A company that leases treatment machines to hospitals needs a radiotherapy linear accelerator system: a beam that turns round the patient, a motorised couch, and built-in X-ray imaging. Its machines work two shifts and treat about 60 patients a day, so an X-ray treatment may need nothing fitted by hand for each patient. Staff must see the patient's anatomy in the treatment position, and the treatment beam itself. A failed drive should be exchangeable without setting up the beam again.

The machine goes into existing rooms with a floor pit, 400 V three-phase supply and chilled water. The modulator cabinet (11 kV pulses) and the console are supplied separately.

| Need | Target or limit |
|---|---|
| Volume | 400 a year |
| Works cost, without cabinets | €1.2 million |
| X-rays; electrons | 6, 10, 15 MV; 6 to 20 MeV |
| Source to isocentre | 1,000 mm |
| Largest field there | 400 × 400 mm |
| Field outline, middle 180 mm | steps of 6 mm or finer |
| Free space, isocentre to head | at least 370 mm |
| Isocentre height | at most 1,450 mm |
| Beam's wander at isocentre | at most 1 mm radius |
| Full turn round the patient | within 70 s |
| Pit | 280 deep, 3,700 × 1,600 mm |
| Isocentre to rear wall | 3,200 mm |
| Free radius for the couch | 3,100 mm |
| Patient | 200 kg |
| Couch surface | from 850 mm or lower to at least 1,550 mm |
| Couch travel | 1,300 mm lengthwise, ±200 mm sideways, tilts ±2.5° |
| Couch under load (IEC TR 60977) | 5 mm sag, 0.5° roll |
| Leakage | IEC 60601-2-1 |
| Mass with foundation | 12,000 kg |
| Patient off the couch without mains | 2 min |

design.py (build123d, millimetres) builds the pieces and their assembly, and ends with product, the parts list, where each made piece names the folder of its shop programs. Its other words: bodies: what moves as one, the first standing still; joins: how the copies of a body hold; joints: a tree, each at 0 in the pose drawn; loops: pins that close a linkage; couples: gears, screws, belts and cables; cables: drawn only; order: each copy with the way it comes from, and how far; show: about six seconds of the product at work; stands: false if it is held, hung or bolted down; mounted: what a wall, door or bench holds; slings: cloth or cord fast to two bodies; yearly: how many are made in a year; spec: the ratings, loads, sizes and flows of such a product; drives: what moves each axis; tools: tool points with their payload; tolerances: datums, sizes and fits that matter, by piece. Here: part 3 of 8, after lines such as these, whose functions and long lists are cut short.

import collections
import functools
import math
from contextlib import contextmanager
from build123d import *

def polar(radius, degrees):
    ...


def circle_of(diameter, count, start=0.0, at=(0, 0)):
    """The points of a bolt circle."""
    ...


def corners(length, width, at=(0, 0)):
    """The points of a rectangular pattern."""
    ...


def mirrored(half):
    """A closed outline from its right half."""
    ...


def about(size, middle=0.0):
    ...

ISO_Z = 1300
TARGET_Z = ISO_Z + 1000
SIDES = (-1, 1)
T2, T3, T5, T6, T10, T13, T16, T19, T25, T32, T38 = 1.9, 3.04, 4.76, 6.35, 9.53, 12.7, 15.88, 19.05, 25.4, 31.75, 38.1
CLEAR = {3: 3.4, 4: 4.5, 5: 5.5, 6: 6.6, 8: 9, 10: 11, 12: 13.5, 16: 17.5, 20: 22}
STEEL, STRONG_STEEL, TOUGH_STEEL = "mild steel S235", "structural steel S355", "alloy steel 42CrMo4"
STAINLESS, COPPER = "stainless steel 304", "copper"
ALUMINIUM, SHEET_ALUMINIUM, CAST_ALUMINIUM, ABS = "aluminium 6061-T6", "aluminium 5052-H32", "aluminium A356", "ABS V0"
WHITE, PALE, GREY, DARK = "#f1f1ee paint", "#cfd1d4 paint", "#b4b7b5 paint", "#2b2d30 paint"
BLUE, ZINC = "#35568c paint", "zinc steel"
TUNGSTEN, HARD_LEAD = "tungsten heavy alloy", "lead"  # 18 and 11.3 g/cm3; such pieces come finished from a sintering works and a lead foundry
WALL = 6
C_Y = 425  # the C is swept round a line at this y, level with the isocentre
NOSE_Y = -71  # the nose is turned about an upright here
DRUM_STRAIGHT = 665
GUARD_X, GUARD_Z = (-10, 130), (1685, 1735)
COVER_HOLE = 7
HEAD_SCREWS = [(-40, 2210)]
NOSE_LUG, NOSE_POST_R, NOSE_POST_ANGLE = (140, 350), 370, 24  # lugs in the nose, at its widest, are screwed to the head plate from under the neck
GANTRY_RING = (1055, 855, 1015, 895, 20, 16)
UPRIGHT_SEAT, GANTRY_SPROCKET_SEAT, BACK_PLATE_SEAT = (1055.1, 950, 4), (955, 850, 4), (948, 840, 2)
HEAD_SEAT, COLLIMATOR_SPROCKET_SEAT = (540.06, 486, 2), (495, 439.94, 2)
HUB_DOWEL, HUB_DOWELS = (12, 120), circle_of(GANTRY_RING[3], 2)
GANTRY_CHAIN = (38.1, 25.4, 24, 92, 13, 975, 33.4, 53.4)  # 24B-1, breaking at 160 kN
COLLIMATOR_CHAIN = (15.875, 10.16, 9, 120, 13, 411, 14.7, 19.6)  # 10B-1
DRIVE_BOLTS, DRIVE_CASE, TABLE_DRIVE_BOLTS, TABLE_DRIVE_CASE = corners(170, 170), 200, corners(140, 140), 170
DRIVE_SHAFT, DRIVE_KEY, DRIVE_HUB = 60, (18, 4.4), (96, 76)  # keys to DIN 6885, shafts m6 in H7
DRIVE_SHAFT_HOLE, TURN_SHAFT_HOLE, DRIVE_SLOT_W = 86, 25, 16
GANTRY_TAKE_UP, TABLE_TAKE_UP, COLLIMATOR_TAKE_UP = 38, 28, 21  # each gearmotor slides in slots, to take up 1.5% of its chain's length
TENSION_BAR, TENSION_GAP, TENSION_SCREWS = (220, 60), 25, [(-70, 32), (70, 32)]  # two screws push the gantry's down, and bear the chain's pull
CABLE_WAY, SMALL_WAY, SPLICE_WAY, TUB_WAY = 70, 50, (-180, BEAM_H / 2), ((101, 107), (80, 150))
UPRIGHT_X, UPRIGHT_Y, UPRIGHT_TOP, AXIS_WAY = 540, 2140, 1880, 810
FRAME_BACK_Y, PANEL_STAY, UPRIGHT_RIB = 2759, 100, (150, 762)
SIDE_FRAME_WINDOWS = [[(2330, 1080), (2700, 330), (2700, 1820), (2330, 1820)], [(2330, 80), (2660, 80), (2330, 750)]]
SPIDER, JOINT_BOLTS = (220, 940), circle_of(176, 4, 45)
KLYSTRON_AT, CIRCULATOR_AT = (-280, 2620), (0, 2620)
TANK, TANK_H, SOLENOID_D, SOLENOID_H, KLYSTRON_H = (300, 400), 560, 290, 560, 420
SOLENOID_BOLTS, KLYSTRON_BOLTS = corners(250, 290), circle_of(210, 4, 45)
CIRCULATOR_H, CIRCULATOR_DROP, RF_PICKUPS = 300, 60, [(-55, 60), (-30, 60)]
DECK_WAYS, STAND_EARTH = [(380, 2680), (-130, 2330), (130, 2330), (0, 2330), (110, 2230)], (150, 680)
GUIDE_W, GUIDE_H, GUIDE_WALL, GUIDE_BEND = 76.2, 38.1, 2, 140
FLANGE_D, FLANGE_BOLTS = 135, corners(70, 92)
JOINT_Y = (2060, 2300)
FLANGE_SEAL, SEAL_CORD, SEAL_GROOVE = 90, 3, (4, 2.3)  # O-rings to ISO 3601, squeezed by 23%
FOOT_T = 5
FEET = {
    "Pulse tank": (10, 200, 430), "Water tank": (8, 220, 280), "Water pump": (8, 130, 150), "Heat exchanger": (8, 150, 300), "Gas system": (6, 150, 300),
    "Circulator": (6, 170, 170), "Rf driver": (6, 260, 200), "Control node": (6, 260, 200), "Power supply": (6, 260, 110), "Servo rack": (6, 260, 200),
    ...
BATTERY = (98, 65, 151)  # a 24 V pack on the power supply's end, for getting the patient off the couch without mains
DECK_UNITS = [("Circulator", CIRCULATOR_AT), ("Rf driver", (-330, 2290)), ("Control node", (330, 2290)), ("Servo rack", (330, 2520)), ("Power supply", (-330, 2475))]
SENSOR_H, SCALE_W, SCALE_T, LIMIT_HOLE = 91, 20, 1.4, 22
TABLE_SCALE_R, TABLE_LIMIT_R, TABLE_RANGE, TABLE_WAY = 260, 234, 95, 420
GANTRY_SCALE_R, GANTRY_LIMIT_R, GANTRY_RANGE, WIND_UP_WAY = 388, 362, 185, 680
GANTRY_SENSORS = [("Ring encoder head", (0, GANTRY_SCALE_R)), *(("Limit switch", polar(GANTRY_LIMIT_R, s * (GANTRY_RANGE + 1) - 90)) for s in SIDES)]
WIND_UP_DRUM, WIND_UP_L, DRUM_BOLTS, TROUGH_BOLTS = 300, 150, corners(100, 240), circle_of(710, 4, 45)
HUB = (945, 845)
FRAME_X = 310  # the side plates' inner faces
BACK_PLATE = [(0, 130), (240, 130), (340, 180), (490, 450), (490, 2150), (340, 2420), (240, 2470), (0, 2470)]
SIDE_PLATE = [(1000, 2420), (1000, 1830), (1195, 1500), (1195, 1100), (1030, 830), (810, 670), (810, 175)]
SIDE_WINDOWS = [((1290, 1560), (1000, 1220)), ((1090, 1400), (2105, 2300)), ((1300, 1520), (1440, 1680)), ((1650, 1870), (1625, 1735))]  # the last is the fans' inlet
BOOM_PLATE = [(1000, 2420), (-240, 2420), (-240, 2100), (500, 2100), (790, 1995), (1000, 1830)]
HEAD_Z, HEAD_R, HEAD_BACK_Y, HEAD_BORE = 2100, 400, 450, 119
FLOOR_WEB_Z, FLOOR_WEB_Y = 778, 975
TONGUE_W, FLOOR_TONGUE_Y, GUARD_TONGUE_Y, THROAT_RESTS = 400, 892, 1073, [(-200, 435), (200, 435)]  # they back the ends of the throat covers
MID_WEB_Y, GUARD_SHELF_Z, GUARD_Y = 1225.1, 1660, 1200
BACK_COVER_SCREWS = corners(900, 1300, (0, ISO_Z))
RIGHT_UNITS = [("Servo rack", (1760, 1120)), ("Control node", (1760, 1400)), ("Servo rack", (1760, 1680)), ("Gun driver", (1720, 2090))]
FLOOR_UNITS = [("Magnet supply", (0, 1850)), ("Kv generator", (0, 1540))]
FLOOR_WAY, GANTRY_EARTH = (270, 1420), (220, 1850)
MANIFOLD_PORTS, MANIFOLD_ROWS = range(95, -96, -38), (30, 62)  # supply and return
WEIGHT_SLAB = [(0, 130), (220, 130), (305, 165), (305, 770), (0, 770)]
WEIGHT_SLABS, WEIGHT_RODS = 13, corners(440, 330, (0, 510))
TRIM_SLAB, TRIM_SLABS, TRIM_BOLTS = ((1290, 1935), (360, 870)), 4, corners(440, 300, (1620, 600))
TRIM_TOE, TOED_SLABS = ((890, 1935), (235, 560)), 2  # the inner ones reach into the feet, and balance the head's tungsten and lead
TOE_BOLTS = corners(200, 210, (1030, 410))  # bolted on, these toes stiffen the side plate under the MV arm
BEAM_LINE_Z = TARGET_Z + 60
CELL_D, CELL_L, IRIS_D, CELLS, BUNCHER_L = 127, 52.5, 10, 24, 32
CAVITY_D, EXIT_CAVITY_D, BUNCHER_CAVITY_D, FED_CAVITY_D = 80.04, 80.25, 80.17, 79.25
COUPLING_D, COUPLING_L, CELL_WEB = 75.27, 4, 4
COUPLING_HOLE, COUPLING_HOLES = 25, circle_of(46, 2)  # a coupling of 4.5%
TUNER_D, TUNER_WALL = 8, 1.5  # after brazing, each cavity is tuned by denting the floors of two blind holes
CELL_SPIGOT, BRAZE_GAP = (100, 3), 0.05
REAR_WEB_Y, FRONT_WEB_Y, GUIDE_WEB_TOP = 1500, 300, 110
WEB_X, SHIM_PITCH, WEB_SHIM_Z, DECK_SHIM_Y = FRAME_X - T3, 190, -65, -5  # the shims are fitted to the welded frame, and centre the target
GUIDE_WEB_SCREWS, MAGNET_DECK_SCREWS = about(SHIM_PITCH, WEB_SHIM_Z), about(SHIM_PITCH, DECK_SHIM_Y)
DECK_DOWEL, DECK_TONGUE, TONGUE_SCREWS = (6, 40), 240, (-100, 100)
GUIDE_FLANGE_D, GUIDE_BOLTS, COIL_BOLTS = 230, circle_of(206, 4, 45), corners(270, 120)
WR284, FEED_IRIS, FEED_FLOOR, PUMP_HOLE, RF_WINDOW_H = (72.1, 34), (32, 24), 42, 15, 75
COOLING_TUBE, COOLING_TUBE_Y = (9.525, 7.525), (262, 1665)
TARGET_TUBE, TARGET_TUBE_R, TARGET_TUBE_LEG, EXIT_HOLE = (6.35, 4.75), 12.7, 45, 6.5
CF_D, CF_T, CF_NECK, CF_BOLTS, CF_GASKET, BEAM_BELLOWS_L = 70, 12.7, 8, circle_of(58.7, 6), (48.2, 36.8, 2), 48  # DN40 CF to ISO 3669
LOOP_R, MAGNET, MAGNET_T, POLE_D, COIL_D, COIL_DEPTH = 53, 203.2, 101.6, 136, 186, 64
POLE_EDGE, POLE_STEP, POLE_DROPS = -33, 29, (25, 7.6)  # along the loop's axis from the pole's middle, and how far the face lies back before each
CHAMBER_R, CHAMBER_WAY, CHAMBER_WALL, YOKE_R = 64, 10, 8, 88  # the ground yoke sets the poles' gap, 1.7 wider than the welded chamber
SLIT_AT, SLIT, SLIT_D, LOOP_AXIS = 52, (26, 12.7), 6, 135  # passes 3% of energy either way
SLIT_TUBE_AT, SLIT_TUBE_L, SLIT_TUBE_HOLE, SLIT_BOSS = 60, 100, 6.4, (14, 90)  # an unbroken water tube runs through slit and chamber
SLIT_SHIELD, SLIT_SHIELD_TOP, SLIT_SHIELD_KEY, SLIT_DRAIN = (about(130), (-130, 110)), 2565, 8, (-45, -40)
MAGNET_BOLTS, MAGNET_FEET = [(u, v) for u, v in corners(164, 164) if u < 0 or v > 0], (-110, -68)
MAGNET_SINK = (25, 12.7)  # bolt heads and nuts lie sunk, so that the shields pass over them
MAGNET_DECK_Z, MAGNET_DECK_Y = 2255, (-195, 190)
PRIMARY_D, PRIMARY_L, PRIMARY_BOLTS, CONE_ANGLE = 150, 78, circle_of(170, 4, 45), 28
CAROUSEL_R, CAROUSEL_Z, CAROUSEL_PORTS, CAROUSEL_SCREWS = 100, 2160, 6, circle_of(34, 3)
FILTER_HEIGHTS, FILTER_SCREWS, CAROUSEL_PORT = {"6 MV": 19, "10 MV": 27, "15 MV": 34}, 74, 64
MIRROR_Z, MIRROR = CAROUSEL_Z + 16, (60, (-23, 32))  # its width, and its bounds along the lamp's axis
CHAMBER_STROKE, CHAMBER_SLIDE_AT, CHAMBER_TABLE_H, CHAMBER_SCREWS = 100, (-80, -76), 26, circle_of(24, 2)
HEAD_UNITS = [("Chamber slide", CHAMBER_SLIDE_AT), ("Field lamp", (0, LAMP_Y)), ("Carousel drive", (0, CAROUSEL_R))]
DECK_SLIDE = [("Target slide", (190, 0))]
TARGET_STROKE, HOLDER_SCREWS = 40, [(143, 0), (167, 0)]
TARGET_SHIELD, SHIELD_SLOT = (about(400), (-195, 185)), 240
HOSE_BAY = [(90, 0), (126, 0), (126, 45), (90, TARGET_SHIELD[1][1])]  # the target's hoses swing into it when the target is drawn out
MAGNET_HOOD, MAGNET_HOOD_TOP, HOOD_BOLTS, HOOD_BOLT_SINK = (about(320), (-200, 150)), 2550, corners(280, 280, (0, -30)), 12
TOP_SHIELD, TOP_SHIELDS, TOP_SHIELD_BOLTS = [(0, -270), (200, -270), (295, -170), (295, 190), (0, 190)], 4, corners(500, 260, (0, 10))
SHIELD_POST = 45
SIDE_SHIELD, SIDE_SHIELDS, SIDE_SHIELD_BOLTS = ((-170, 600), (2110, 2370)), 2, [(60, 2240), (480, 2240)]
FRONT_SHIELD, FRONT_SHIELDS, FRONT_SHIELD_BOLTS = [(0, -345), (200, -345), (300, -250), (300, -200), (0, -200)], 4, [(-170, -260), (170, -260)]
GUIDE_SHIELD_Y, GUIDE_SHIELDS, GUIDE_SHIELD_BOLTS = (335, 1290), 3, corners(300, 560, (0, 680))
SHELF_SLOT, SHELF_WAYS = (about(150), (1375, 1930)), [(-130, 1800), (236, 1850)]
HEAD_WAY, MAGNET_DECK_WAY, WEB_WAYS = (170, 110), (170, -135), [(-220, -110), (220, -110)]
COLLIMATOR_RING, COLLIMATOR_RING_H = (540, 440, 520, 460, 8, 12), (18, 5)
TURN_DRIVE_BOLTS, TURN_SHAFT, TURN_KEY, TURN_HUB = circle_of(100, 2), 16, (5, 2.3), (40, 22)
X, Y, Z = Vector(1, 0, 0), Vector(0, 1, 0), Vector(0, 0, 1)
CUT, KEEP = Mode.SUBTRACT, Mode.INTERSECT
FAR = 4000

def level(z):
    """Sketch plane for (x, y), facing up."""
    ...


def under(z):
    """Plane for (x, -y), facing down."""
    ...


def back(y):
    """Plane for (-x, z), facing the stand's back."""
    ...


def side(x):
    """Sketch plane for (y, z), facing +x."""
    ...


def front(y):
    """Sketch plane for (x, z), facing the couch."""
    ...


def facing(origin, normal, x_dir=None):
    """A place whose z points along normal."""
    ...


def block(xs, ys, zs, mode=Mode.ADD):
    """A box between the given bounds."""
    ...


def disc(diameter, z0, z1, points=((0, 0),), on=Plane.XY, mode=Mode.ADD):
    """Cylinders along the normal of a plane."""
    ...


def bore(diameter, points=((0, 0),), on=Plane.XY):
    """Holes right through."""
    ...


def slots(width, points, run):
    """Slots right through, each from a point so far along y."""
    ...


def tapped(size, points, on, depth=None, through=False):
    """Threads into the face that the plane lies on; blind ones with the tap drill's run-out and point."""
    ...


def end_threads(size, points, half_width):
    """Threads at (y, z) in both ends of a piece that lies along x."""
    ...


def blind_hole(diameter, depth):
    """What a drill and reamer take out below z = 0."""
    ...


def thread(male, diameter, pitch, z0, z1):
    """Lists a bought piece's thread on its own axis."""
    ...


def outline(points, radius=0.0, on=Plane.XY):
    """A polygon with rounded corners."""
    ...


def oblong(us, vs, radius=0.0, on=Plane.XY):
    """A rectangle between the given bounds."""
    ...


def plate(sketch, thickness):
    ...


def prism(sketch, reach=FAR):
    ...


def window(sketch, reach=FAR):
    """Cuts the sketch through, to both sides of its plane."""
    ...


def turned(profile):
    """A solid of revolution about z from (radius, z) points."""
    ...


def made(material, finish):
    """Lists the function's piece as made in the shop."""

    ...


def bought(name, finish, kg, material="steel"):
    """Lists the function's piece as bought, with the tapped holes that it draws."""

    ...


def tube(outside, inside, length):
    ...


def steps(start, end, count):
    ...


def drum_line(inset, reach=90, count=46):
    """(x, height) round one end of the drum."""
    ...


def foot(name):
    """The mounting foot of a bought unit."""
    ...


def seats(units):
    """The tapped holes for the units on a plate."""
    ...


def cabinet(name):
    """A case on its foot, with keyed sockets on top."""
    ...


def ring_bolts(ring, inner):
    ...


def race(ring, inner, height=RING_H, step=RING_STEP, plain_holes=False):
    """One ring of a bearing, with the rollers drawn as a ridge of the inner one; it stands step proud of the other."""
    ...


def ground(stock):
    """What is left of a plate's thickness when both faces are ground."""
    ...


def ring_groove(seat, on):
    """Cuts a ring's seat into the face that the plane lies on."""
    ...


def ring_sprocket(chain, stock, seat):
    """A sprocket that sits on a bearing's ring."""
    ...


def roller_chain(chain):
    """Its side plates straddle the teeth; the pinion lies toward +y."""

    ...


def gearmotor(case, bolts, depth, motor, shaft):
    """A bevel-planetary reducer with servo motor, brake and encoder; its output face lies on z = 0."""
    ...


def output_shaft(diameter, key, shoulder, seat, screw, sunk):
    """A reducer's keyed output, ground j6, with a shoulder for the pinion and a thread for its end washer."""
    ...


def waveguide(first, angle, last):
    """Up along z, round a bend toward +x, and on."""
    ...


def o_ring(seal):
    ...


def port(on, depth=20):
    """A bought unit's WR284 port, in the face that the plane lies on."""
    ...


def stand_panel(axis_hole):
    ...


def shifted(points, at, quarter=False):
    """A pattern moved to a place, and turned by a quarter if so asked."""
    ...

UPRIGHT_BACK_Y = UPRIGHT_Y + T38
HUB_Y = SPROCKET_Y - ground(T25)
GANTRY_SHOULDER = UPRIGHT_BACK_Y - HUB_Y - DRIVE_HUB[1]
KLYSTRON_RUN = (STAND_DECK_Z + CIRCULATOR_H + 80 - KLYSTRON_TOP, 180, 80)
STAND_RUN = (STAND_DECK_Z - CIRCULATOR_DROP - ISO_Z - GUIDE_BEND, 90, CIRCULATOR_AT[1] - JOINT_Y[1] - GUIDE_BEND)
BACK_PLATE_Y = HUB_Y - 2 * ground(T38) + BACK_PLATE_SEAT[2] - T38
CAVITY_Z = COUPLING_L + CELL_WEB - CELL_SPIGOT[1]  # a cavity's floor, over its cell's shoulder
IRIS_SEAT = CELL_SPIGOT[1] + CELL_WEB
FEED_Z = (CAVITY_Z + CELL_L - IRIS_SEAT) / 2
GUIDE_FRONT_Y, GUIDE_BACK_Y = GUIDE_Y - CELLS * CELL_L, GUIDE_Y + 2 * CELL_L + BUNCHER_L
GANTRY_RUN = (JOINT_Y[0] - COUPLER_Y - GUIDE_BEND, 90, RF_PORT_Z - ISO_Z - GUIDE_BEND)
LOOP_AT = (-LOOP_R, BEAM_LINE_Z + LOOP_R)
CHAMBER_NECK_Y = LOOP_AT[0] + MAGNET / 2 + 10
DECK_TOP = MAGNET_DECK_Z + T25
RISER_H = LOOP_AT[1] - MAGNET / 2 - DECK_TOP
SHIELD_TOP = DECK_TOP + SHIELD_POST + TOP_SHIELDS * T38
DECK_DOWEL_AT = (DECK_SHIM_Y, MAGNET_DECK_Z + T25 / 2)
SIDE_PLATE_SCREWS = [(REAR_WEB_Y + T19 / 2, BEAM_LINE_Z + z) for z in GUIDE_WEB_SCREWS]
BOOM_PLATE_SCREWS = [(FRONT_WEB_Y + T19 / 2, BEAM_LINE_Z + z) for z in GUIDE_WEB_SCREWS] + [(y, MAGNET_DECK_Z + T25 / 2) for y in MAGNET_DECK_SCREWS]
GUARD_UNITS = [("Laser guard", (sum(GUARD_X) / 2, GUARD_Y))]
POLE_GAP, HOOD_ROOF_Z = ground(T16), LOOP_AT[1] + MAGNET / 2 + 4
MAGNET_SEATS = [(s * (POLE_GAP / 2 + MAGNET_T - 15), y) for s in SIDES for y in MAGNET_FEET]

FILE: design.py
@made(STRONG_STEEL, GREY)
def make_stand_side_frame():
    with BuildPart() as part:
        plate(oblong((UPRIGHT_BACK_Y, FRAME_BACK_Y), (T19, UPRIGHT_TOP)), T16)
        for points in SIDE_FRAME_WINDOWS:
            window(outline(points, 25))
    return part.part


@made(STEEL, GREY)
def make_joint_spider():
    with BuildPart() as part:
        plate(oblong(about(SPIDER[0]), about(SPIDER[1]), 40), T13)
        bore(140)
        bore(8, JOINT_BOLTS)
        bore(CLEAR[6], DRUM_BOLTS)
        seats(GANTRY_SENSORS)
    return part.part


@made(STRONG_STEEL, GREY)
def make_upright_rib():
    """It keeps the bearing's seat flat under the gantry's overhang."""
    with BuildPart() as part:
        plate(oblong(about(2 * (UPRIGHT_X - T16)), (UPRIGHT_BACK_Y, UPRIGHT_BACK_Y + UPRIGHT_RIB[0])), T19)
        bore(25, shifted(TENSION_SCREWS, (0, UPRIGHT_BACK_Y)))  # for the driver
    return part.part


@made(STRONG_STEEL, GREY)
def make_tension_bar():
    with BuildPart() as part:
        plate(oblong(about(TENSION_BAR[0]), (0, TENSION_BAR[1])), T38)
        bore(16, TENSION_SCREWS)
    return part.part


@made(STEEL, GREY)
def make_stand_deck():
    with BuildPart() as part:
        plate(oblong(about(2 * UPRIGHT_X), (UPRIGHT_Y, FRAME_BACK_Y)), T6)
        bore(FLANGE_D + 8, [KLYSTRON_AT, CIRCULATOR_AT])
        bore(CABLE_WAY, DECK_WAYS)
        seats(DECK_UNITS)
    return part.part


@made(SHEET_ALUMINIUM, WHITE)
def make_stand_front():
    return stand_panel(HUB[0] + 16)


@made(SHEET_ALUMINIUM, WHITE)
def make_stand_back():
    return stand_panel(0)


@bought(GANTRY_BEARING := "sealed preloaded crossed-roller slewing ring 1055 x 855 x 63", "steel", 58)
def make_gantry_outer_ring():
    return race(GANTRY_RING, False)


@bought(GANTRY_BEARING, "steel", 52)
def make_gantry_inner_ring():
    return race(GANTRY_RING, True)


@bought(GANTRY_DRIVE := "servo gearmotor 400 V 1500 W, planetary reducer 340:1, brake 12 N m, encoder, geared cam limit switch", DARK, 39)
def make_gantry_gearmotor():
    with BuildPart() as part:
        add(gearmotor(DRIVE_CASE, DRIVE_BOLTS, 170, 130, DRIVE_SHAFT))
        block((-DRIVE_CASE / 2 - 80, -DRIVE_CASE / 2), about(70), (-125, -55))  # the cam switch
    return part.part


@bought(GANTRY_DRIVE, "steel", 4)
def make_gantry_drive_shaft():
    return output_shaft(DRIVE_SHAFT, DRIVE_KEY, GANTRY_SHOULDER, DRIVE_HUB[1], 12, 80)


@made(STRONG_STEEL, ZINC)
def make_gantry_sprocket():
    with BuildPart() as part:
        ring_sprocket(GANTRY_CHAIN, T25, GANTRY_SPROCKET_SEAT)
        bore(WIND_UP_WAY)
        bore(LIMIT_HOLE, [(GANTRY_LIMIT_R, 0)])
        bore(HUB_DOWEL[0], HUB_DOWELS)
        bore(6, TROUGH_BOLTS)
        bore(CLEAR[6], circle_of(GANTRY_RING[2], 4, 45))  # for clamping
        bore(CLEAR[20], ring_bolts(GANTRY_RING, True))
    return part.part


@bought("roller chain 24B-1, 110 links", "blackened steel", 29)
def make_gantry_chain():
    return roller_chain(GANTRY_CHAIN)


@bought(WIND_UP := "rotary cable chain module for 400 degrees, reverse bend R85, harnessed with four power cables, three screened signal and safety cables and two water hoses", "black plastic", 9, "aluminium")
def make_wind_up_drum():
    with BuildPart() as part:
        disc(WIND_UP_WAY - 16, 0, 4)
        disc(WIND_UP_DRUM, 0, WIND_UP_L)
        bore(FLANGE_D + 15)
        tapped(6, DRUM_BOLTS, under(0))
    return part.part


@bought(WIND_UP, "black plastic", 9, "aluminium")
def make_wind_up_trough():
    outside, bore_r, flange = WIND_UP_WAY / 2 - 3, WIND_UP_DRUM / 2 + 1, UPRIGHT_BACK_Y - HUB_Y
    with BuildPart() as part:
        turned([(outside - 3, 8), (outside, 8), (outside, WIND_UP_L), (bore_r, WIND_UP_L), (bore_r, WIND_UP_L - 4), (outside - 3, WIND_UP_L - 4)])
        add(tube(WIND_UP_WAY + 56, 2 * outside, FOOT_T).moved(Pos(0, 0, flange)))
        bore(CLEAR[6], TROUGH_BOLTS)
    return part.part

@bought("oil-filled pulse transformer tank 120 kV", WHITE, 170)
def make_pulse_tank():
    with BuildPart() as part:
        foot("Pulse tank")
        block(about(TANK[0] - 70), about(TANK[1]), (0, 90))
        block(about(TANK[0]), about(TANK[1]), (90, TANK_H))
        disc(230, 0, -TANK[0] / 2 - 10, [(0, 320)], side(0))
        disc(130, TANK_H - 130, TANK_H, mode=CUT)
        tapped(10, SOLENOID_BOLTS, level(TANK_H))
    return part.part


@bought("water-cooled klystron focus solenoid", GREY, 190, "copper")
def make_klystron_solenoid():
    with BuildPart() as part:
        block(about(TANK[0]), about(330), (0, 15))
        disc(SOLENOID_D, 0, SOLENOID_H)
        bore(130)
        bore(CLEAR[10], SOLENOID_BOLTS)
        tapped(10, KLYSTRON_BOLTS, level(SOLENOID_H))
    return part.part


@bought("S-band klystron 2856 MHz 5.5 MW peak", "copper", 70, "copper")
def make_klystron():
    with BuildPart() as part:
        cavities = [(r, z + dz) for z in steps(-490, -100, 3) for r, dz in ((30, 0), (60, 0), (60, 50), (30, 50))]
        collector = [(30, -10), (64.8, -10), (64.8, 0), (120, 0), (120, 15), (80, 15), (80, 300), (45, 330), (45, KLYSTRON_H - 20)]
        turned([(0, -680), (55, -680), (55, -540), (30, -520), *cavities, *collector, (FLANGE_D / 2, KLYSTRON_H - 20), (FLANGE_D / 2, KLYSTRON_H), (0, KLYSTRON_H)])
        bore(CLEAR[10], KLYSTRON_BOLTS)
        port(level(KLYSTRON_H))
    return part.part


@bought("four-port ferrite circulator WR284 with water load, twist, and couplers for forward and reflected power", "aluminium", 28, "aluminium")
def make_circulator():
    with BuildPart() as part:
        foot("Circulator")
        disc(FLANGE_D, -CIRCULATOR_DROP, CIRCULATOR_H)
        block(about(140), about(140), (0, CIRCULATOR_H - 50))
        disc(70, 0, -200, [(0, 140)], front(0))
        disc(16, 0, 90, RF_PICKUPS, front(0))
        port(level(CIRCULATOR_H))
        port(Plane((0, 0, -CIRCULATOR_DROP), Y, -Z))
    return part.part


@bought(ROTARY_JOINT := "waveguide rotary joint WR284", "brass", 7, "brass")
def make_rotary_joint_housing():
    with BuildPart() as part:
        length = JOINT_Y[1] - UPRIGHT_BACK_Y - T13
        turned([(45, 0), (100, 0), (100, 12), (FLANGE_D / 2, 12), (FLANGE_D / 2, length), (0, length), (0, 70), (45, 70)])
        bore(CLEAR[8], JOINT_BOLTS)
        port(Plane((0, 0, length), Y, Z))
    return part.part


@bought(ROTARY_JOINT, "brass", 5, "brass")
def make_rotary_joint_rotor():
    with BuildPart() as part:
        end = JOINT_Y[0] - UPRIGHT_BACK_Y - T13
        turned([(0, end), (FLANGE_D / 2, end), (FLANGE_D / 2, end + 20), (44.95, end + 20), (44.95, 69.9), (0, 69.9)])
        port(Plane((0, 0, end), Y, -Z))
    return part.part


@made(COPPER, "copper")
def make_klystron_waveguide():
    return waveguide(*KLYSTRON_RUN)


@made(COPPER, "copper")
def make_stand_waveguide():
    return waveguide(*STAND_RUN)


@made(STAINLESS, "stainless steel")
def make_waveguide_flange():
    with BuildPart() as part:
        disc(FLANGE_D, 0, T6)
        window(oblong(about(GUIDE_H + 0.2), about(GUIDE_W + 0.2)))
        bore(CLEAR[6], FLANGE_BOLTS)
    return part.part


@bought(f"ORING {FLANGE_SEAL}x{SEAL_CORD}", "black rubber", 0.0025, "rubber EPDM")
def make_flange_seal():
    return o_ring(FLANGE_SEAL)


@bought("two ball valves G1/2 and a motorised control valve 24 V on a bracket, for the building's chilled water", "brass", 2, "brass")
def make_water_inlet():
    with BuildPart() as part:
        foot("Water inlet")
        block(about(94), about(34), (0, 45))
        disc(22, 45, 70, circle_of(60, 2))
        block((0, 47), (-85, -17), (5, 60))
    return part.part


@bought("stainless cooling water tank 30 l, filled, with level switch and thermostat", "stainless steel", 42)
def make_water_tank():
    with BuildPart() as part:
        foot("Water tank")
        plate(oblong(about(260), about(240), 30), 520)
        disc(70, 520, 545)
        disc(24, 520, 545, [(-80, -80)])
    return part.part


@bought("cooling water pump 400 V 1100 W", BLUE, 18)
def make_water_pump():
    with BuildPart() as part:
        foot("Water pump")
        turned([(0, 0), (70, 0), (70, 130), (45, 140), (45, 180), (72, 190), (72, 380), (0, 390)])
        disc(34, -100, 100, [(0, 60)], side(0))
    return part.part


@bought("brazed plate heat exchanger 25 kW", "stainless steel", 14)
def make_heat_exchanger():
    with BuildPart() as part:
        foot("Heat exchanger")
        plate(oblong(about(115), about(300), 25), 80)
        disc(28, 80, 105, corners(60, 240))
    return part.part


@bought("SF6 bottle with filter, valves and pressure switch", "#3c7a55 paint", 9)
def make_gas_system():
    with BuildPart() as part:
        foot("Gas system")
        disc(110, -100, 150, [(0, 58)], front(0))
        block(about(50), (90, 150), (0, 90))
        disc(26, 0, -60, [(125, 60)], side(0))
    return part.part


@bought("pulsed microwave driver 2856 MHz 300 W, with synthesiser and automatic frequency control", "aluminium", 12, "aluminium")
def make_rf_driver():
    case = cabinet("Rf driver")
    with BuildPart() as part:
        add(case)
        disc(16, 0, 135, [(-20 - 30 * k, z) for k, (_, z) in enumerate(RF_PICKUPS)], side(0))
    return part.part


@bought("real-time control node 24 V with safety inputs", ZINC, 6)
def make_control_node():
    return cabinet("Control node")


@bought("servo drive rack, six axes of 20 A peak, with brake outputs, safe torque off and dynamic braking resistors", BLUE, 9, "aluminium")
def make_servo_rack():
    return cabinet("Servo rack")


@bought("power supply 400 V to 48 V 60 A and 24 V 60 A, with an input for each rail, a fuse for each outlet, and a protected LiFePO4 buffer battery 24 V 6 Ah with its charger", ZINC, 9)
def make_power_supply():
    case, (size, length, _) = cabinet("Power supply"), FEET["Power supply"]
    end = (length - 5 * size) / 2
    with BuildPart() as part:
        add(case)
        block((end, end + BATTERY[0]), about(BATTERY[1]), (0, BATTERY[2]))
    return part.part


@bought("safety contactor 400 V 16 A, coil 24 V, with fuses", DARK, 1.5, "plastic")
def make_contactor():
    return cabinet("Contactor")


@bought("inlet panel with earth bar, circuit breakers of 32 A (undervoltage trip), 16 A and 10 A, and sockets for the modulator and console cables", ZINC, 3)
def make_inlet_panel():
    return cabinet("Inlet panel")


def sensor(name):
    with BuildPart() as part:
        foot(name)
        block(about(34), about(24), (0, 50))
        disc(18, 50, SENSOR_H)
    return part.part


@bought("absolute ring encoder read head 24 V, in a holder that sets its gap", DARK, 0.1, "aluminium")
def make_ring_encoder_head():
    return sensor("Ring encoder head")


@bought("inductive limit switch 24 V, range 5 mm, in a holder that sets its gap", "#d8a21c plastic", 0.06, "plastic")
def make_limit_switch():
    return sensor("Limit switch")


@bought("self-adhesive magnetic angle scale, ring R388 x 20", "black plastic", 0.3, "plastic")
def make_gantry_scale():
    return tube(2 * GANTRY_SCALE_R + SCALE_W, 2 * GANTRY_SCALE_R - SCALE_W, SCALE_T)


@bought("self-adhesive magnetic angle scale, arc R260 x 20", "black plastic", 0.1, "plastic")
def make_turntable_scale():
    with BuildPart() as part:
        add(tube(2 * TABLE_SCALE_R + SCALE_W, 2 * TABLE_SCALE_R - SCALE_W, SCALE_T))
        block(about(FAR), (-FAR, -60), about(FAR), CUT)
    return part.part


@bought("emergency stop button 22 mm, two break contacts 24 V", "#c0281e plastic", 0.08, "plastic")
def make_stop_button():
    with BuildPart() as part:
        turned([(0, -50), (10, -50), (10, -20), (11, -19), (11, 0), (40, 0), (38, 4), (14, 4), (14, 12), (28, 12), (27, 20), (16, 24), (0, 25)])
    thread(True, 22, 1, 0, -19)
    return part.part


@bought("panel nut M22 x 1", "black plastic", 0.004, "plastic")
def make_stop_button_nut():
    thread(False, 22, 1, 0, 8)
    return tube(30, 22, 8)


# Gantry frame
@made(STEEL, GREY)
def make_gantry_hub():
    with BuildPart() as part:
        add(tube(*HUB, ground(T38)))
        bore(HUB_DOWEL[0], HUB_DOWELS)
        bore(CLEAR[20], ring_bolts(GANTRY_RING, True))
    return part.part


@made(STRONG_STEEL, GREY)
def make_back_plate():
    with BuildPart() as part:
        plate(outline(mirrored(BACK_PLATE[1:-1]), 30), T38)
        bore(AXIS_WAY, [(0, ISO_Z)])
        window(oblong(about(440), (1860, 2050), 60))
        bore(CLEAR[20], [(x, ISO_Z + z) for x, z in ring_bolts(GANTRY_RING, True)])
        bore(20, WEIGHT_RODS)
        ring_groove(BACK_PLATE_SEAT, Plane((0, ISO_Z, T38)))
        bore(HUB_DOWEL[0], shifted(HUB_DOWELS, (0, ISO_Z)))
        bore(CLEAR[6], corners(860, 960, (0, ISO_Z)))  # for clamping
    return part.part


@made(STRONG_STEEL, GREY)
def make_side_plate():
    with BuildPart() as part:
        plate(outline([(BACK_PLATE_Y, SIDE_PLATE[0][1]), *SIDE_PLATE, (BACK_PLATE_Y, SIDE_PLATE[-1][1])]), T19)
        for ys, zs in SIDE_WINDOWS:
            window(oblong(ys, zs, 50))
        bore(16, TRIM_BOLTS + TOE_BOLTS)
        bore(CLEAR[10], SIDE_PLATE_SCREWS)
        seats(RIGHT_UNITS)
    return part.part


@made(STRONG_STEEL, GREY)
def make_boom_plate():
    with BuildPart() as part:
        plate(outline(BOOM_PLATE), T19)
        bore(16, SIDE_SHIELD_BOLTS)
        bore(CLEAR[10], BOOM_PLATE_SCREWS)
        bore(DECK_DOWEL[0], [DECK_DOWEL_AT])
    return part.part


def guide_way(play):
    """Room for the accelerating guide and its cooling tubes."""
    bore(CELL_D + play)
    window(oblong(about(CELL_D + 28), about(18), 7))


def web(span, thickness):
    """A plate from one side plate to the other."""
    plate(oblong(about(2 * FRAME_X), span), thickness)


@made(STEEL, GREY)
def make_floor_web():
    with BuildPart() as part:
        web((FLOOR_WEB_Y, BACK_PLATE_Y), T13)
        plate(oblong(about(TONGUE_W), (FLOOR_TONGUE_Y, FLOOR_WEB_Y + 50), 20), T13)
        bore(SMALL_WAY, [FLOOR_WAY])
        bore(6, [GANTRY_EARTH])
        seats(FLOOR_UNITS)
    return part.part


@made(STEEL, GREY)
def make_throat_web():
    with BuildPart() as part:
        web(about(240), T13)
    return part.part


@made(STEEL, GREY)
def make_guard_shelf():
    with BuildPart() as part:
        web(about(160, GUARD_Y), T13)
        plate(oblong(about(TONGUE_W), (GUARD_TONGUE_Y, GUARD_Y), 20), T13)
        seats(GUARD_UNITS)
    return part.part


@made(STEEL, GREY)
def make_guide_web():
    with BuildPart() as part:
        plate(outline(mirrored([(WEB_X, -200), (WEB_X, 60), (150, GUIDE_WEB_TOP)])), T19)
        guide_way(3)
        bore(CABLE_WAY, WEB_WAYS)
        bore(8, GUIDE_BOLTS + COIL_BOLTS)
        bore(CLEAR[10], [(x, DECK_DOWEL_AT[1] - BEAM_LINE_Z) for x in TONGUE_SCREWS])
        end_threads(10, [(z, T19 / 2) for z in GUIDE_WEB_SCREWS], WEB_X)
    return part.part


@made(STEEL, ZINC)
def make_web_shim():
    with BuildPart() as part:
        plate(oblong(about(SHIM_PITCH + 30), about(T19), 2), FRAME_X - WEB_X)
        bore(CLEAR[10], [(u, 0) for u in (*about(SHIM_PITCH), 0)])
    return part.part


@made(STRONG_STEEL, GREY)
def make_head_plate():
    with BuildPart() as part:
        disc(2 * HEAD_R, 0, T38, [(0, NOSE_Y)])
        block(about(2 * HEAD_R), (NOSE_Y, HEAD_BACK_Y), (0, T38))
        bore(HEAD_BORE)
        bore(CLEAR[8], shifted([polar(NOSE_POST_R, s * NOSE_POST_ANGLE - 90) for s in SIDES], (0, NOSE_Y)))
        ring_groove(HEAD_SEAT, under(0))
        bore(CABLE_WAY, [HEAD_WAY])
        bore(CLEAR[8], ring_bolts(COLLIMATOR_RING, False))
        slots(TURN_SHAFT_HOLE, [(0, -COLLIMATOR_CHAIN[5])], -COLLIMATOR_TAKE_UP)
        bore(16, FRONT_SHIELD_BOLTS + GUIDE_SHIELD_BOLTS[::2])
        slots(CLEAR[10], shifted(TURN_DRIVE_BOLTS, (0, -COLLIMATOR_CHAIN[5])), -COLLIMATOR_TAKE_UP)
        seats(HEAD_UNITS)
    return part.part


@made(STEEL, GREY)
def make_counterweight_slab():
    with BuildPart() as part:
        plate(outline(mirrored(WEIGHT_SLAB[1:-1]), 15), T38)
        bore(CLEAR[20], WEIGHT_RODS)
    return part.part


@made(STEEL, GREY)
def make_trim_slab():
    with BuildPart() as part:
        plate(oblong(*TRIM_SLAB, 30), T38)
        bore(CLEAR[16], TRIM_BOLTS)
    return part.part


@made(STEEL, GREY)
def make_inner_trim_slab():
    ((near, far), (_, top)), ((toe, _), (low, step)) = TRIM_SLAB, TRIM_TOE
    with BuildPart() as part:
        plate(outline([(toe, low), (far, low), (far, top), (near, top), (near, step), (toe, step)], 30), T38)
        bore(CLEAR[16], TRIM_BOLTS + TOE_BOLTS)
    return part.part


@made(SHEET_ALUMINIUM, WHITE)
def make_drum_back():
    with BuildPart() as part:
        with BuildSketch():
            with BuildLine():
                top, bottom = (Spline(*((x, ISO_Z + way * (DRUM_STRAIGHT + h)) for x, h in drum_line(WALL + 2, 90, 24))) for way in SIDES)
                Line(top @ 0, bottom @ 0)
                Line(top @ 1, bottom @ 1)
            make_face()
        extrude(amount=T3, dir=Z)
        bore(HUB[0] + 6, [(0, ISO_Z)])
        bore(COVER_HOLE, BACK_COVER_SCREWS)
    return part.part


@bought("capacitor-assisted X-ray generator 140 kV 50 kW with anode starter, supply 400 V", ZINC, 105)
def make_kv_generator():
    return cabinet("Kv generator")


@bought("fused magnet current supply 400 V to 250 V 14 A and 150 V 10 A", ZINC, 7)
def make_magnet_supply():
    return cabinet("Magnet supply")


@bought("gridded gun driver 25 kV with ion pump supply", ZINC, 14)
def make_gun_driver():
    return cabinet("Gun driver")


@bought("water manifold for six parallel circuits, each with throttle and flow switch, and a sensor for the supply's temperature", "brass", 10, "brass")
def make_water_manifold():
    with BuildPart() as part:
        foot("Water manifold")
        block(about(230), about(50), (0, 80))
        disc(22, 0, -95, [(x, z) for x in MANIFOLD_PORTS for z in MANIFOLD_ROWS], front(0))
        disc(22, 0, 95, [(x, MANIFOLD_ROWS[0]) for x in MANIFOLD_PORTS[-2:]], front(0))
        block((40, 100), (-70, -25), (0, 50))
    return part.part


@bought("tray of two guarded fans 24 V 10 W", DARK, 1.2, "plastic")
def make_fan_tray():
    with BuildPart() as part:
        foot("Fan tray")
        block(about(244), about(122), (0, 60))
        disc(114, 54, 60, [(-61, 0), (61, 0)], mode=CUT)
        disc(44, 54, 59, [(-61, 0), (61, 0)])
    return part.part


@bought("infrared collision guard 24 V with dark window", "black plastic", 1.5, "plastic")
def make_laser_guard():
    with BuildPart() as part:
        foot("Laser guard")
        block(about(150), about(120), (0, 75))
        low, high = (z - GUARD_SHELF_Z - T13 for z in GUARD_Z)
        extrude(oblong(about(GUARD_X[1] - GUARD_X[0] - 3), (low + 1.5, high - 1.5), 7, front(0)), 200, dir=-Y)
        bore(2 * 734, [(C_Y - GUARD_Y, ISO_Z - GUARD_SHELF_Z - T13)], side(0))
    return part.part


# Beam line
@made(COPPER, "copper")
def make_gantry_waveguide():
    return waveguide(*GANTRY_RUN)


def cavity(diameter, length, lead_in=0.5):
    """Cuts a cell's beam hole, its accelerating cavity, and the seat for the iris disc and the next cell's spigot."""
    bore(IRIS_D)
    disc(diameter, CAVITY_Z, length, mode=CUT)
    disc(CELL_SPIGOT[0], length - IRIS_SEAT, length, mode=CUT)
    if lead_in:
        with Locations((0, 0, length - lead_in / 2)):
            Cone(CELL_SPIGOT[0] / 2, CELL_SPIGOT[0] / 2 + lead_in, lead_in, mode=CUT)


def coupling_spigot():
    """The spigot under a cell holds the coupling cavity, and two holes couple that to the cell by the magnetic field."""
    diameter, depth = CELL_SPIGOT
    disc(diameter - 0.08, BRAZE_GAP - depth, 0)
    disc(COUPLING_D, -depth, COUPLING_L - depth, mode=CUT)
    bore(COUPLING_HOLE, COUPLING_HOLES)


def round_cell(diameter, length, coupled=True):
    with BuildPart() as part:
        disc(CELL_D, 0, length)
        if coupled:
            coupling_spigot()
        cavity(diameter, length)
        for s in SIDES:
            with Locations(facing((0, s * CELL_D / 2, (CAVITY_Z + length - IRIS_SEAT) / 2), s * Y)):
                add(blind_hole(TUNER_D, (CELL_D - diameter) / 2 - TUNER_WALL - 0.3 * TUNER_D), mode=CUT)
    return part.part


@made(COPPER, "copper")
def make_guide_cell():
    return round_cell(CAVITY_D, CELL_L)


@made(COPPER, "copper")
def make_exit_cell():
    return round_cell(EXIT_CAVITY_D, CELL_L, coupled=False)


@made(COPPER, "copper")
def make_buncher_cell():
    """Half a cavity long, for the slow electrons from the gun."""
    return round_cell(BUNCHER_CAVITY_D, BUNCHER_L)


@made(COPPER, "copper")
def make_iris_disc():
    """It parts a cell's cavity from the next coupling cavity; its holes stand a quarter turn from the cells'."""
    with BuildPart() as part:
        add(tube(CELL_SPIGOT[0] - 0.08, IRIS_D, CELL_WEB))
        bore(COUPLING_HOLE, COUPLING_HOLES)
    return part.part


@made(COPPER, "copper")
def make_anode_disc():
    return tube(CELL_SPIGOT[0] - 0.08, IRIS_D, IRIS_SEAT)


@made(STAINLESS, "stainless steel")
def make_guide_flange():
    """One is brazed to the guide's rear end. The front end slides in another, which is set to the beam before its screws are tightened."""
    with BuildPart() as part:
        disc(GUIDE_FLANGE_D, 0, T13)
        guide_way(0.1)
        bore(CLEAR[8], GUIDE_BOLTS)
        bore(CLEAR[6], circle_of(GUIDE_FLANGE_D - 30, 2, 90))  # for clamping
    return part.part


@made(COPPER, "copper")
def make_input_coupler():
    """A cell of the guide with a square outside: the waveguide feeds its cavity through an iris, and the pump's port lies opposite."""
    with BuildPart() as part:
        block(about(CELL_D), about(CELL_D), (0, CELL_L))
        coupling_spigot()
        cavity(FED_CAVITY_D, CELL_L, lead_in=0)
        for (width, height), floor in ((WR284, FEED_FLOOR), (FEED_IRIS, 0)):
            extrude(oblong(about(width), about(height, FEED_Z), 5, front(-floor)), CELL_D, dir=-Y, mode=CUT)
        disc(PUMP_HOLE, 0, CELL_D, [(0, FEED_Z)], back(0), CUT)
    return part.part


@made(COPPER, "copper")
def make_cooling_tube():
    return tube(*COOLING_TUBE, COOLING_TUBE_Y[1] - COOLING_TUBE_Y[0])


@bought("alumina microwave window WR284, between gas at 3 bar and vacuum", "copper", 3.5, "copper")
def make_rf_window():
    with BuildPart() as part:
        disc(FLANGE_D, -20, 0)
        disc(104, -40, -20)
        block(about(GUIDE_H + 6), about(GUIDE_W + 6), (-RF_WINDOW_H, -40))
        block(*map(about, WR284[::-1]), (-RF_WINDOW_H, -23), CUT)
        port(level(0))
    return part.part


@bought("copper gasket DN40 CF", "copper", 0.014, "copper")
def make_port_seal():
    return tube(*CF_GASKET)


def knife_flange(plain_holes=True):
    """A CF flange with its sealing face on z = 0; the knife edge in the gasket's recess isn't drawn."""
    disc(CF_D, 0, CF_T)
    disc(CF_GASKET[0] + 0.1, 0, CF_GASKET[2] / 2, mode=CUT)
    disc(PUMP_HOLE, 0, CF_T, mode=CUT)
    if plain_holes:
        bore(CLEAR[6], CF_BOLTS)
    else:
        tapped(6, CF_BOLTS, under(0), CF_T, through=True)


@bought("half nipple DN40 CF, tapped M6", "stainless steel", 0.38, STAINLESS)
def make_vacuum_flange():
    with BuildPart() as part:
        knife_flange(plain_holes=False)
        disc(38, CF_T, CF_T + CF_NECK)
        bore(PUMP_HOLE)
    return part.part


@bought("edge-welded vacuum bellows with a DN40 CF flange and a weld end", "stainless steel", 0.38, STAINLESS)
def make_beam_bellows():
    with BuildPart() as part:
        knife_flange()
        disc(20, CF_T, BEAM_BELLOWS_L)
        for z in steps(CF_T + 4, BEAM_BELLOWS_L - 7, 5):
            disc(28, z, z + 3)
        bore(CHAMBER_WAY)
    return part.part


@bought("gridded electron gun 25 kV with ceramic insulator, flange DN40 CF", "#e8e2d2 plastic", 1, "ceramic")
def make_electron_gun():
    with BuildPart() as part:
        knife_flange()
        turned([(0, CF_T), *((r, CF_T + z + dz) for z in steps(0, 72, 3) for r, dz in ((19, 0), (19, 12), (23, 18))), (19, 110), (19, 140), (0, 140)])
    return part.part


@bought("ion pump 8 l/s 5 kV with roughing valve, flange DN40 CF", "stainless steel", 3.5)
def make_ion_pump():
    with BuildPart() as part:
        knife_flange()
        disc(30, CF_T, 45)
        disc(16, 0, 50, [(0, 32)], back(0))
        block(about(76), (45, 165), (0, 53))
    return part.part


@bought("potted focus solenoid with steering coils 150 V 10 A, water-cooled", "#8a3b22 paint", 115, "copper")
def make_focus_solenoid():
    with BuildPart() as part:
        plate(oblong(about(300), about(160), 20), 12)
        disc(210, 0, 700)
        guide_way(5)
        bore(CLEAR[8], COIL_BOLTS)
    return part.part


@made(STAINLESS, "stainless steel")
def make_drift_tube():
    return tube(14.287, 10.287, GUIDE_FRONT_Y - CF_NECK - CF_T - BEAM_BELLOWS_L - CHAMBER_NECK_Y)


def chamber_outline(wall):
    """The room for the beam's loop, or with a wall its outside: in from +x, and out downward."""
    with BuildSketch() as sketch:
        Circle(CHAMBER_R + wall)
        with Locations((0, -LOOP_R)):
            Rectangle(MAGNET / 2 + 10, CHAMBER_WAY + 2 * wall, align=(Align.MIN, Align.CENTER))
        with Locations((LOOP_R, 0)):
            Rectangle(CHAMBER_WAY + 2 * wall, MAGNET / 2 - (0 if wall else 5), align=(Align.CENTER, Align.MAX))
        with Locations(polar(SLIT_TUBE_AT, LOOP_AXIS)):
            Rectangle(*(SLIT_BOSS if wall else (12, SLIT[1] + 3)), rotation=LOOP_AXIS)
    return sketch.sketch


@made(STAINLESS, "stainless steel")
def make_bend_chamber():
    with BuildPart() as part:
        plate(chamber_outline(CHAMBER_WALL), T10)
        window(Sketch([Face(chamber_outline(0).face().outer_wire())]))
        disc(EXIT_HOLE, -10, 1, [(LOOP_R, T10 / 2)], front(-MAGNET / 2), CUT)
        bore(SLIT_TUBE_HOLE, on=Plane((*polar(SLIT_TUBE_AT, LOOP_AXIS), T10 / 2), Z, (*polar(1, LOOP_AXIS + 90), 0)))
    return part.part


@bought("beryllium beam window 0.25 thick, in a stainless weld ring 13 x 1.5", "stainless steel", 0.0014, STAINLESS)
def make_exit_window():
    with BuildPart() as part:
        disc(13, 0, 1.5)
        disc(EXIT_HOLE, 0, 1.25, mode=CUT)
    return part.part


@made(STAINLESS, "stainless steel")
def make_chamber_lid():
    with BuildPart() as part:
        plate(chamber_outline(CHAMBER_WALL), T2)
    return part.part


@made(COPPER, "copper")
def make_energy_slit():
    """It stands halfway round the loop, where the energies lie furthest apart."""
    with BuildPart() as part:
        block(about(SLIT[0]), about(T10), (0, SLIT[1]))
        bore(SLIT_D)
        bore(SLIT_TUBE_HOLE, [(SLIT_TUBE_AT - SLIT_AT, 0)])
    return part.part


@made(COPPER, "copper")
def make_slit_tube():
    return tube(*TARGET_TUBE, SLIT_TUBE_L)


@made(STEEL, BLUE)
def make_magnet_half():
    """Turned over about the loop's axis, it serves the other side."""
    with BuildPart() as part:
        block(about(MAGNET), about(MAGNET), (-MAGNET_T, 0))
        disc(COIL_D, -COIL_DEPTH, 0, mode=CUT)
        with BuildPart():
            disc(POLE_D, -COIL_DEPTH, 0)
            for end, drop in zip((POLE_EDGE, POLE_STEP), POLE_DROPS):
                extrude(oblong((-POLE_D, end), about(2 * POLE_D), on=Plane.XY.rotated((0, 0, LOOP_AXIS))), drop, dir=-Z, mode=CUT)
        bore(CLEAR[10], MAGNET_BOLTS)
        disc(MAGNET_SINK[0], -MAGNET_T, MAGNET_SINK[1] - MAGNET_T, MAGNET_BOLTS, mode=CUT)
        for s, face in ((1, front(-MAGNET / 2)), (-1, side(MAGNET / 2))):
            tapped(8, [(s * (y - LOOP_AT[0]), 15 - MAGNET_T) for y in MAGNET_FEET], face)
    return part.part


@made(STEEL, BLUE)
def make_magnet_yoke():
    with BuildPart() as part:
        half = MAGNET / 2
        plate(outline([(-half, -half), (0, -half), (0, 0), (half, 0), (half, half), (-half, half)], 4), POLE_GAP)
        bore(2 * YOKE_R)
        bore(CLEAR[10], MAGNET_BOLTS)
    return part.part


@bought("potted bending magnet coil 125 V 14 A, water-cooled", "copper", 5, "copper")
def make_magnet_coil():
    return tube(COIL_D - 2, POLE_D + 0.3, COIL_DEPTH - 2)


@made(STEEL, ZINC)
def make_magnet_riser():
    return tube(T25, T25 - 2 * T6, RISER_H)


@made(STEEL, GREY)
def make_magnet_deck():
    with BuildPart() as part:
        near, far = MAGNET_DECK_Y
        plate(outline(mirrored([(WEB_X, near), (WEB_X, far), (DECK_TONGUE / 2, far), (DECK_TONGUE / 2, FRONT_WEB_Y)]), 10), T25)
        bore(PRIMARY_D + 2)
        bore(SMALL_WAY, [MAGNET_DECK_WAY])
        bore(8, PRIMARY_BOLTS)
        bore(CLEAR[8], MAGNET_SEATS)
        bore(16, TOP_SHIELD_BOLTS)
        seats(DECK_SLIDE)
        end_threads(10, [(y, T25 / 2) for y in MAGNET_DECK_SCREWS], WEB_X)
        tapped(10, [(x, T25 / 2) for x in TONGUE_SCREWS], back(FRONT_WEB_Y), 22)
        for s in SIDES:
            with Locations(facing((s * WEB_X, DECK_SHIM_Y, T25 / 2), s * X)):
                add(blind_hole(DECK_DOWEL[0], 22), mode=CUT)
    return part.part


@bought("primary collimator of sintered tungsten heavy alloy, 28 degree cone", "steel", 26.3, TUNGSTEN)
def make_primary_collimator():
    apex, radius = TARGET_Z - DECK_TOP, PRIMARY_D / 2
    reach = apex + PRIMARY_L + 1
    with BuildPart() as part:
        turned([(0, 0), (radius - 1, 0), (radius, -1), (radius, -T25), (radius + 20, -T25), (radius + 20, -T25 - 14), (radius, -T25 - 14), (radius, -PRIMARY_L), (0, -PRIMARY_L)])
        with BuildPart(mode=CUT):
            turned([(0, apex), (reach * math.tan(math.radians(CONE_ANGLE / 2)), apex - reach), (0, apex - reach)])
        bore(CLEAR[8], PRIMARY_BOLTS)
    return part.part


@bought(TARGET_AXIS := "slide table actuator 24 V, stroke 40, with servo motor, self-locking lead screw, encoder and two end switches", "aluminium", 0.5, "aluminium")
def make_target_slide():
    with BuildPart() as part:
        foot("Target slide")
        block(about(130), about(42), (0, 13))
        block((-55, -15 + TARGET_STROKE), about(24), (5, 13), CUT)
        block((50, 110), about(30), (0, 30))
    return part.part


@bought(TARGET_AXIS, "steel", 0.08)
def make_target_table():
    with BuildPart() as part:
        block((-55, -15), about(23.9), (5.05, TARGET_Z - DECK_TOP - T5 / 2))
        tapped(4, [(-47, 0), (-23, 0)], level(TARGET_Z - DECK_TOP - T5 / 2))
    return part.part


@made(COPPER, "copper")
def make_target_holder():
    with BuildPart() as part:
        plate(oblong((-17, 175), about(34), 6), T5)
        bore(9)
        bore(CLEAR[4], HOLDER_SCREWS)
    return part.part

@made(COPPER, "copper")
def make_target_tube():
    """The cooling water's way round the target."""
    with BuildPart() as part:
        with BuildLine() as path:
            ThreePointArc((0, TARGET_TUBE_R), (-TARGET_TUBE_R, 0), (0, -TARGET_TUBE_R))
            for s in SIDES:
                Line((0, s * TARGET_TUBE_R), (TARGET_TUBE_LEG, s * TARGET_TUBE_R))
        with BuildSketch(side(TARGET_TUBE_LEG)), Locations((TARGET_TUBE_R, 0)):
            Circle(TARGET_TUBE[0] / 2)
            Circle(TARGET_TUBE[1] / 2, mode=CUT)
        sweep(path=path.wire())
    return part.part


@bought("target button 9 mm, tungsten on copper", "steel", 0.003, "copper")
def make_target():
    with BuildPart() as part:
        disc(8.9, 0, T5)
    return part.part


@bought(CAROUSEL_AXIS := "flat servo actuator 24 V 30 W, strain wave 100:1, motor encoder and absolute output encoder", DARK, 0.8, "aluminium")
def make_carousel_drive():
    with BuildPart() as part:
        foot("Carousel drive")
        disc(78, 0, 52)
        disc(50, 40, 52, mode=CUT)
    return part.part


@bought(CAROUSEL_AXIS, "steel", 0.3)
def make_carousel_hub():
    with BuildPart() as part:
        disc(49.9, 40.05, CAROUSEL_Z - HEAD_Z)
        tapped(5, CAROUSEL_SCREWS, level(CAROUSEL_Z - HEAD_Z))
    return part.part


@made(ALUMINIUM, "aluminium")
def make_carousel():
    with BuildPart() as part:
        disc(2 * CAROUSEL_R + 90, 0, T6)
        bore(CAROUSEL_PORT, circle_of(2 * CAROUSEL_R, CAROUSEL_PORTS, -90)[:-1])
        toward_lamp = Plane.XY.rotated((0, 0, -360 / CAROUSEL_PORTS))  # the mirror's port is open to the rim
        window(oblong(about(CAROUSEL_PORT), (-FAR, MIRROR[1][1] + 4 - CAROUSEL_R), 3, toward_lamp))
        bore(CLEAR[5], CAROUSEL_SCREWS)
        bore(3, [p for k in range(CAROUSEL_PORTS) for p in filter_screws(k)])
    return part.part


def filter_screws(k):
    angle = 360 * k / CAROUSEL_PORTS
    return circle_of(FILTER_SCREWS, 2, angle, polar(CAROUSEL_R, angle - 90))


def flattening_filter(height):
    with BuildPart() as part:
        turned([(0, 0), (41, 0), (41, 3), (32, 3), (14, height / 2), (2, height), (0, height)])
        bore(CLEAR[3], circle_of(FILTER_SCREWS, 2))
    return part.part


@made(COPPER, "copper")
def make_flattening_filter():
    return flattening_filter(FILTER_HEIGHTS["6 MV"])


@made(COPPER, "copper")
def make_middle_energy_filter():
    return flattening_filter(FILTER_HEIGHTS["10 MV"])


@made(COPPER, "copper")
def make_high_energy_filter():
    return flattening_filter(FILTER_HEIGHTS["15 MV"])


def port_ring():
    """The rim by which an insert is screwed over a port of the carousel."""
    add(tube(82, 60, 3))
    bore(CLEAR[3], circle_of(FILTER_SCREWS, 2))


def scattering_foil(spacing):
    with BuildPart() as part:
        port_ring()
        turned([(30, 3), (32, 3), (32, spacing), (0, spacing), (0, spacing - 0.5), (30, spacing - 0.5)])
    return part.part


@bought("dual electron scattering foil 6 to 12 MeV, in its holder", "aluminium", 0.04, "aluminium")
def make_low_energy_foil():
    return scattering_foil(24)


@bought("dual electron scattering foil 15 to 20 MeV, in its holder", "aluminium", 0.05, "aluminium")
def make_high_energy_foil():
    return scattering_foil(32)


@bought("front-surface mirror in a 45 degree mount", "chrome", 0.04, "aluminium")
def make_field_mirror():
    (width, (near, far)), middle = MIRROR, MIRROR_Z - CAROUSEL_Z - T6
    with BuildPart() as part:
        add(prism(outline([(near, middle - near), (far, middle - far), (far + 2, middle - far), (near + 2, middle - near)], on=side(0)), width / 2))
        for s in SIDES:
            block((s * width / 2, s * (width / 2 + 3)), (-6, 14), (0, 14))
            block((s * width / 2, s * (FILTER_SCREWS / 2 + 5)), (-6, 14), (0, 3))
        bore(CLEAR[3], circle_of(FILTER_SCREWS, 2))
    return part.part


@bought("LED field light projector 24 V 20 W", DARK, 0.4, "aluminium")
def make_field_lamp():
    """Its source lies as far from the mirror as the target does."""
    with BuildPart() as part:
        foot("Field lamp")
        block(about(50), about(60, -10), (0, MIRROR_Z - HEAD_Z + 20))
        disc(30, 0, 40, [(0, MIRROR_Z - HEAD_Z)], back(0))
    return part.part


@bought("sealed dual transmission ion chamber 500 V", "aluminium", 0.7, "aluminium")
def make_dose_chamber():
    with BuildPart() as part:
        disc(112, 2, 40)
        disc(90, 36, 40, mode=CUT)
        block(about(40), (CHAMBER_SLIDE_AT[1] - 12, -50), (CHAMBER_TABLE_H, CHAMBER_TABLE_H + FOOT_T))
        bore(CLEAR[4], shifted(CHAMBER_SCREWS, (0, CHAMBER_SLIDE_AT[1])))
    return part.part


@bought(CHAMBER_AXIS := "slide table actuator 24 V, stroke 100, with servo motor, self-locking lead screw, encoder and two in-beam switches", "aluminium", 0.8, "aluminium")
def make_chamber_slide():
    home = -CHAMBER_SLIDE_AT[0]
    with BuildPart() as part:
        foot("Chamber slide")
        block((-50, 110), about(32), (0, 20))
        block((home - 20 - CHAMBER_STROKE, home + 20), about(24), (5, 20), CUT)
        block((-110, -50), about(30), (0, 30))
    return part.part


@bought(CHAMBER_AXIS, "steel", 0.12)
def make_chamber_table():
    with BuildPart() as part:
        block(about(40), about(23.9), (5.05, CHAMBER_TABLE_H))
        tapped(4, CHAMBER_SCREWS, level(CHAMBER_TABLE_H))
    return part.part


@made(STEEL, GREY)
def make_top_shield():
    with BuildPart() as part:
        plate(outline(mirrored(TOP_SHIELD[1:-1]), 20), T38)
        window(oblong(about(SHIELD_SLOT), (-160, FAR), 15))
        bore(10, HOOD_BOLTS)
        bore(CLEAR[16], TOP_SHIELD_BOLTS)
    return part.part


@bought("shielding block of cast hard lead, painted, for the target", GREY, 58, HARD_LEAD)
def make_target_shield():
    """It fills the room between deck, magnet and top shields."""
    with BuildPart() as part:
        plate(oblong(*TARGET_SHIELD, 20), SHIELD_POST)
        window(oblong((MAGNET_DECK_WAY[0] - 35, FAR), (-FAR, MAGNET_DECK_WAY[1] + 35), 20))
        block(about(POLE_GAP + 2 * MAGNET_T + 4), about(MAGNET + 4, LOOP_AT[0]), (RISER_H - 1, FAR), CUT)
        bore(16)
        bore(T25 + 0.4, MAGNET_SEATS)
        block((SLIT_DRAIN[0] - 5, 5), about(36, SLIT_DRAIN[1] - 8), (0, FAR), CUT)
        block(about(10, SLIT_DRAIN[0]), (SLIT_DRAIN[1], FAR), (0, 9), CUT)
        for xs, ys, height in (((-19, FAR), about(37), 24), ((122, FAR), about(72), 33), ((64, 96), (0, FAR), 17), ((44, 70), (0, 50), 17)):  # tunnels for holder, slide and hoses
            block(xs, ys, (0, height), CUT)
        extrude(outline(HOSE_BAY), 17, dir=Z, mode=CUT)
    return part.part


@bought(HOOD := "shielding hood of cast hard lead with a cast-in tungsten block and steel bolt sleeves, painted, for the bending magnet", GREY, 27, TUNGSTEN)
def make_slit_shield():
    """It lies over the magnet's gap, in the slit's forward X-rays; a rib keys it into the lead."""
    key = SLIT_SHIELD_KEY
    with BuildPart() as part:
        block(*SLIT_SHIELD, (HOOD_ROOF_Z, SLIT_SHIELD_TOP))
        block(*((low - key, high + key) for low, high in SLIT_SHIELD), about(key, (HOOD_ROOF_Z + MAGNET_HOOD_TOP) / 2))
    return part.part


@bought(HOOD, GREY, 100, HARD_LEAD)
def make_magnet_hood():
    """It caps the magnet, and plugs the top shields' slot behind it but for the way of beam, hoses and lead."""
    magnet_y, insert = about(MAGNET + 8, LOOP_AT[0]), make_slit_shield()
    with BuildPart() as part:
        plate(oblong(*MAGNET_HOOD, 20, level(SHIELD_TOP)), MAGNET_HOOD_TOP - SHIELD_TOP)
        block(about(SHIELD_SLOT - 6), (magnet_y[1], MAGNET_HOOD[1][1]), (DECK_TOP + SHIELD_POST + 4, SHIELD_TOP))
        block(about(80), (0, 250), (LOOP_AT[1], MAGNET_HOOD_TOP - 40))
        block(about(SHIELD_SLOT - 6), magnet_y, (0, HOOD_ROOF_Z), CUT)
        add(insert, mode=CUT)
        block(about(26), (0, FAR), (0, LOOP_AT[1]), CUT)
        bore(CLEAR[10], HOOD_BOLTS)
        disc(20, MAGNET_HOOD_TOP - HOOD_BOLT_SINK, FAR, HOOD_BOLTS, mode=CUT)
    return part.part


@made(STEEL, ZINC)
def make_shield_post():
    return tube(31.75, 31.75 - 2 * T6, SHIELD_POST)


@made(STEEL, GREY)
def make_side_shield():
    with BuildPart() as part:
        plate(oblong(*SIDE_SHIELD, 40), T38)
        bore(CLEAR[16], SIDE_SHIELD_BOLTS)
        bore(60, HEAD_SCREWS)
        bore(22, [(y, z) for y, z in BOOM_PLATE_SCREWS if z < SIDE_SHIELD[1][1]])
    return part.part


@made(STEEL, GREY)
def make_guide_shield():
    with BuildPart() as part:
        plate(oblong(about(2 * FRAME_X - 20), GUIDE_SHIELD_Y, 20), T38)
        bore(CLEAR[16], GUIDE_SHIELD_BOLTS)
    return part.part


@made(STRONG_STEEL, GREY)
def make_shield_shelf():
    """The boom's shear web, from the head plate to the back plate: it carries the head when the gantry lies on its side."""
    with BuildPart() as part:
        web((HEAD_BACK_Y, BACK_PLATE_Y), T25)
        window(oblong(*SHELF_SLOT, 12))
        bore(SMALL_WAY, SHELF_WAYS)
        bore(16, GUIDE_SHIELD_BOLTS[1::2])
    return part.part


@made(STEEL, GREY)
def make_front_shield():
    with BuildPart() as part:
        plate(outline(mirrored(FRONT_SHIELD[1:-1]), 15), T38)
        bore(CLEAR[16], FRONT_SHIELD_BOLTS)
        bore(22, [p for p in ring_bolts(COLLIMATOR_RING, False) if p[1] < FRONT_SHIELD[-1][1]])
    return part.part
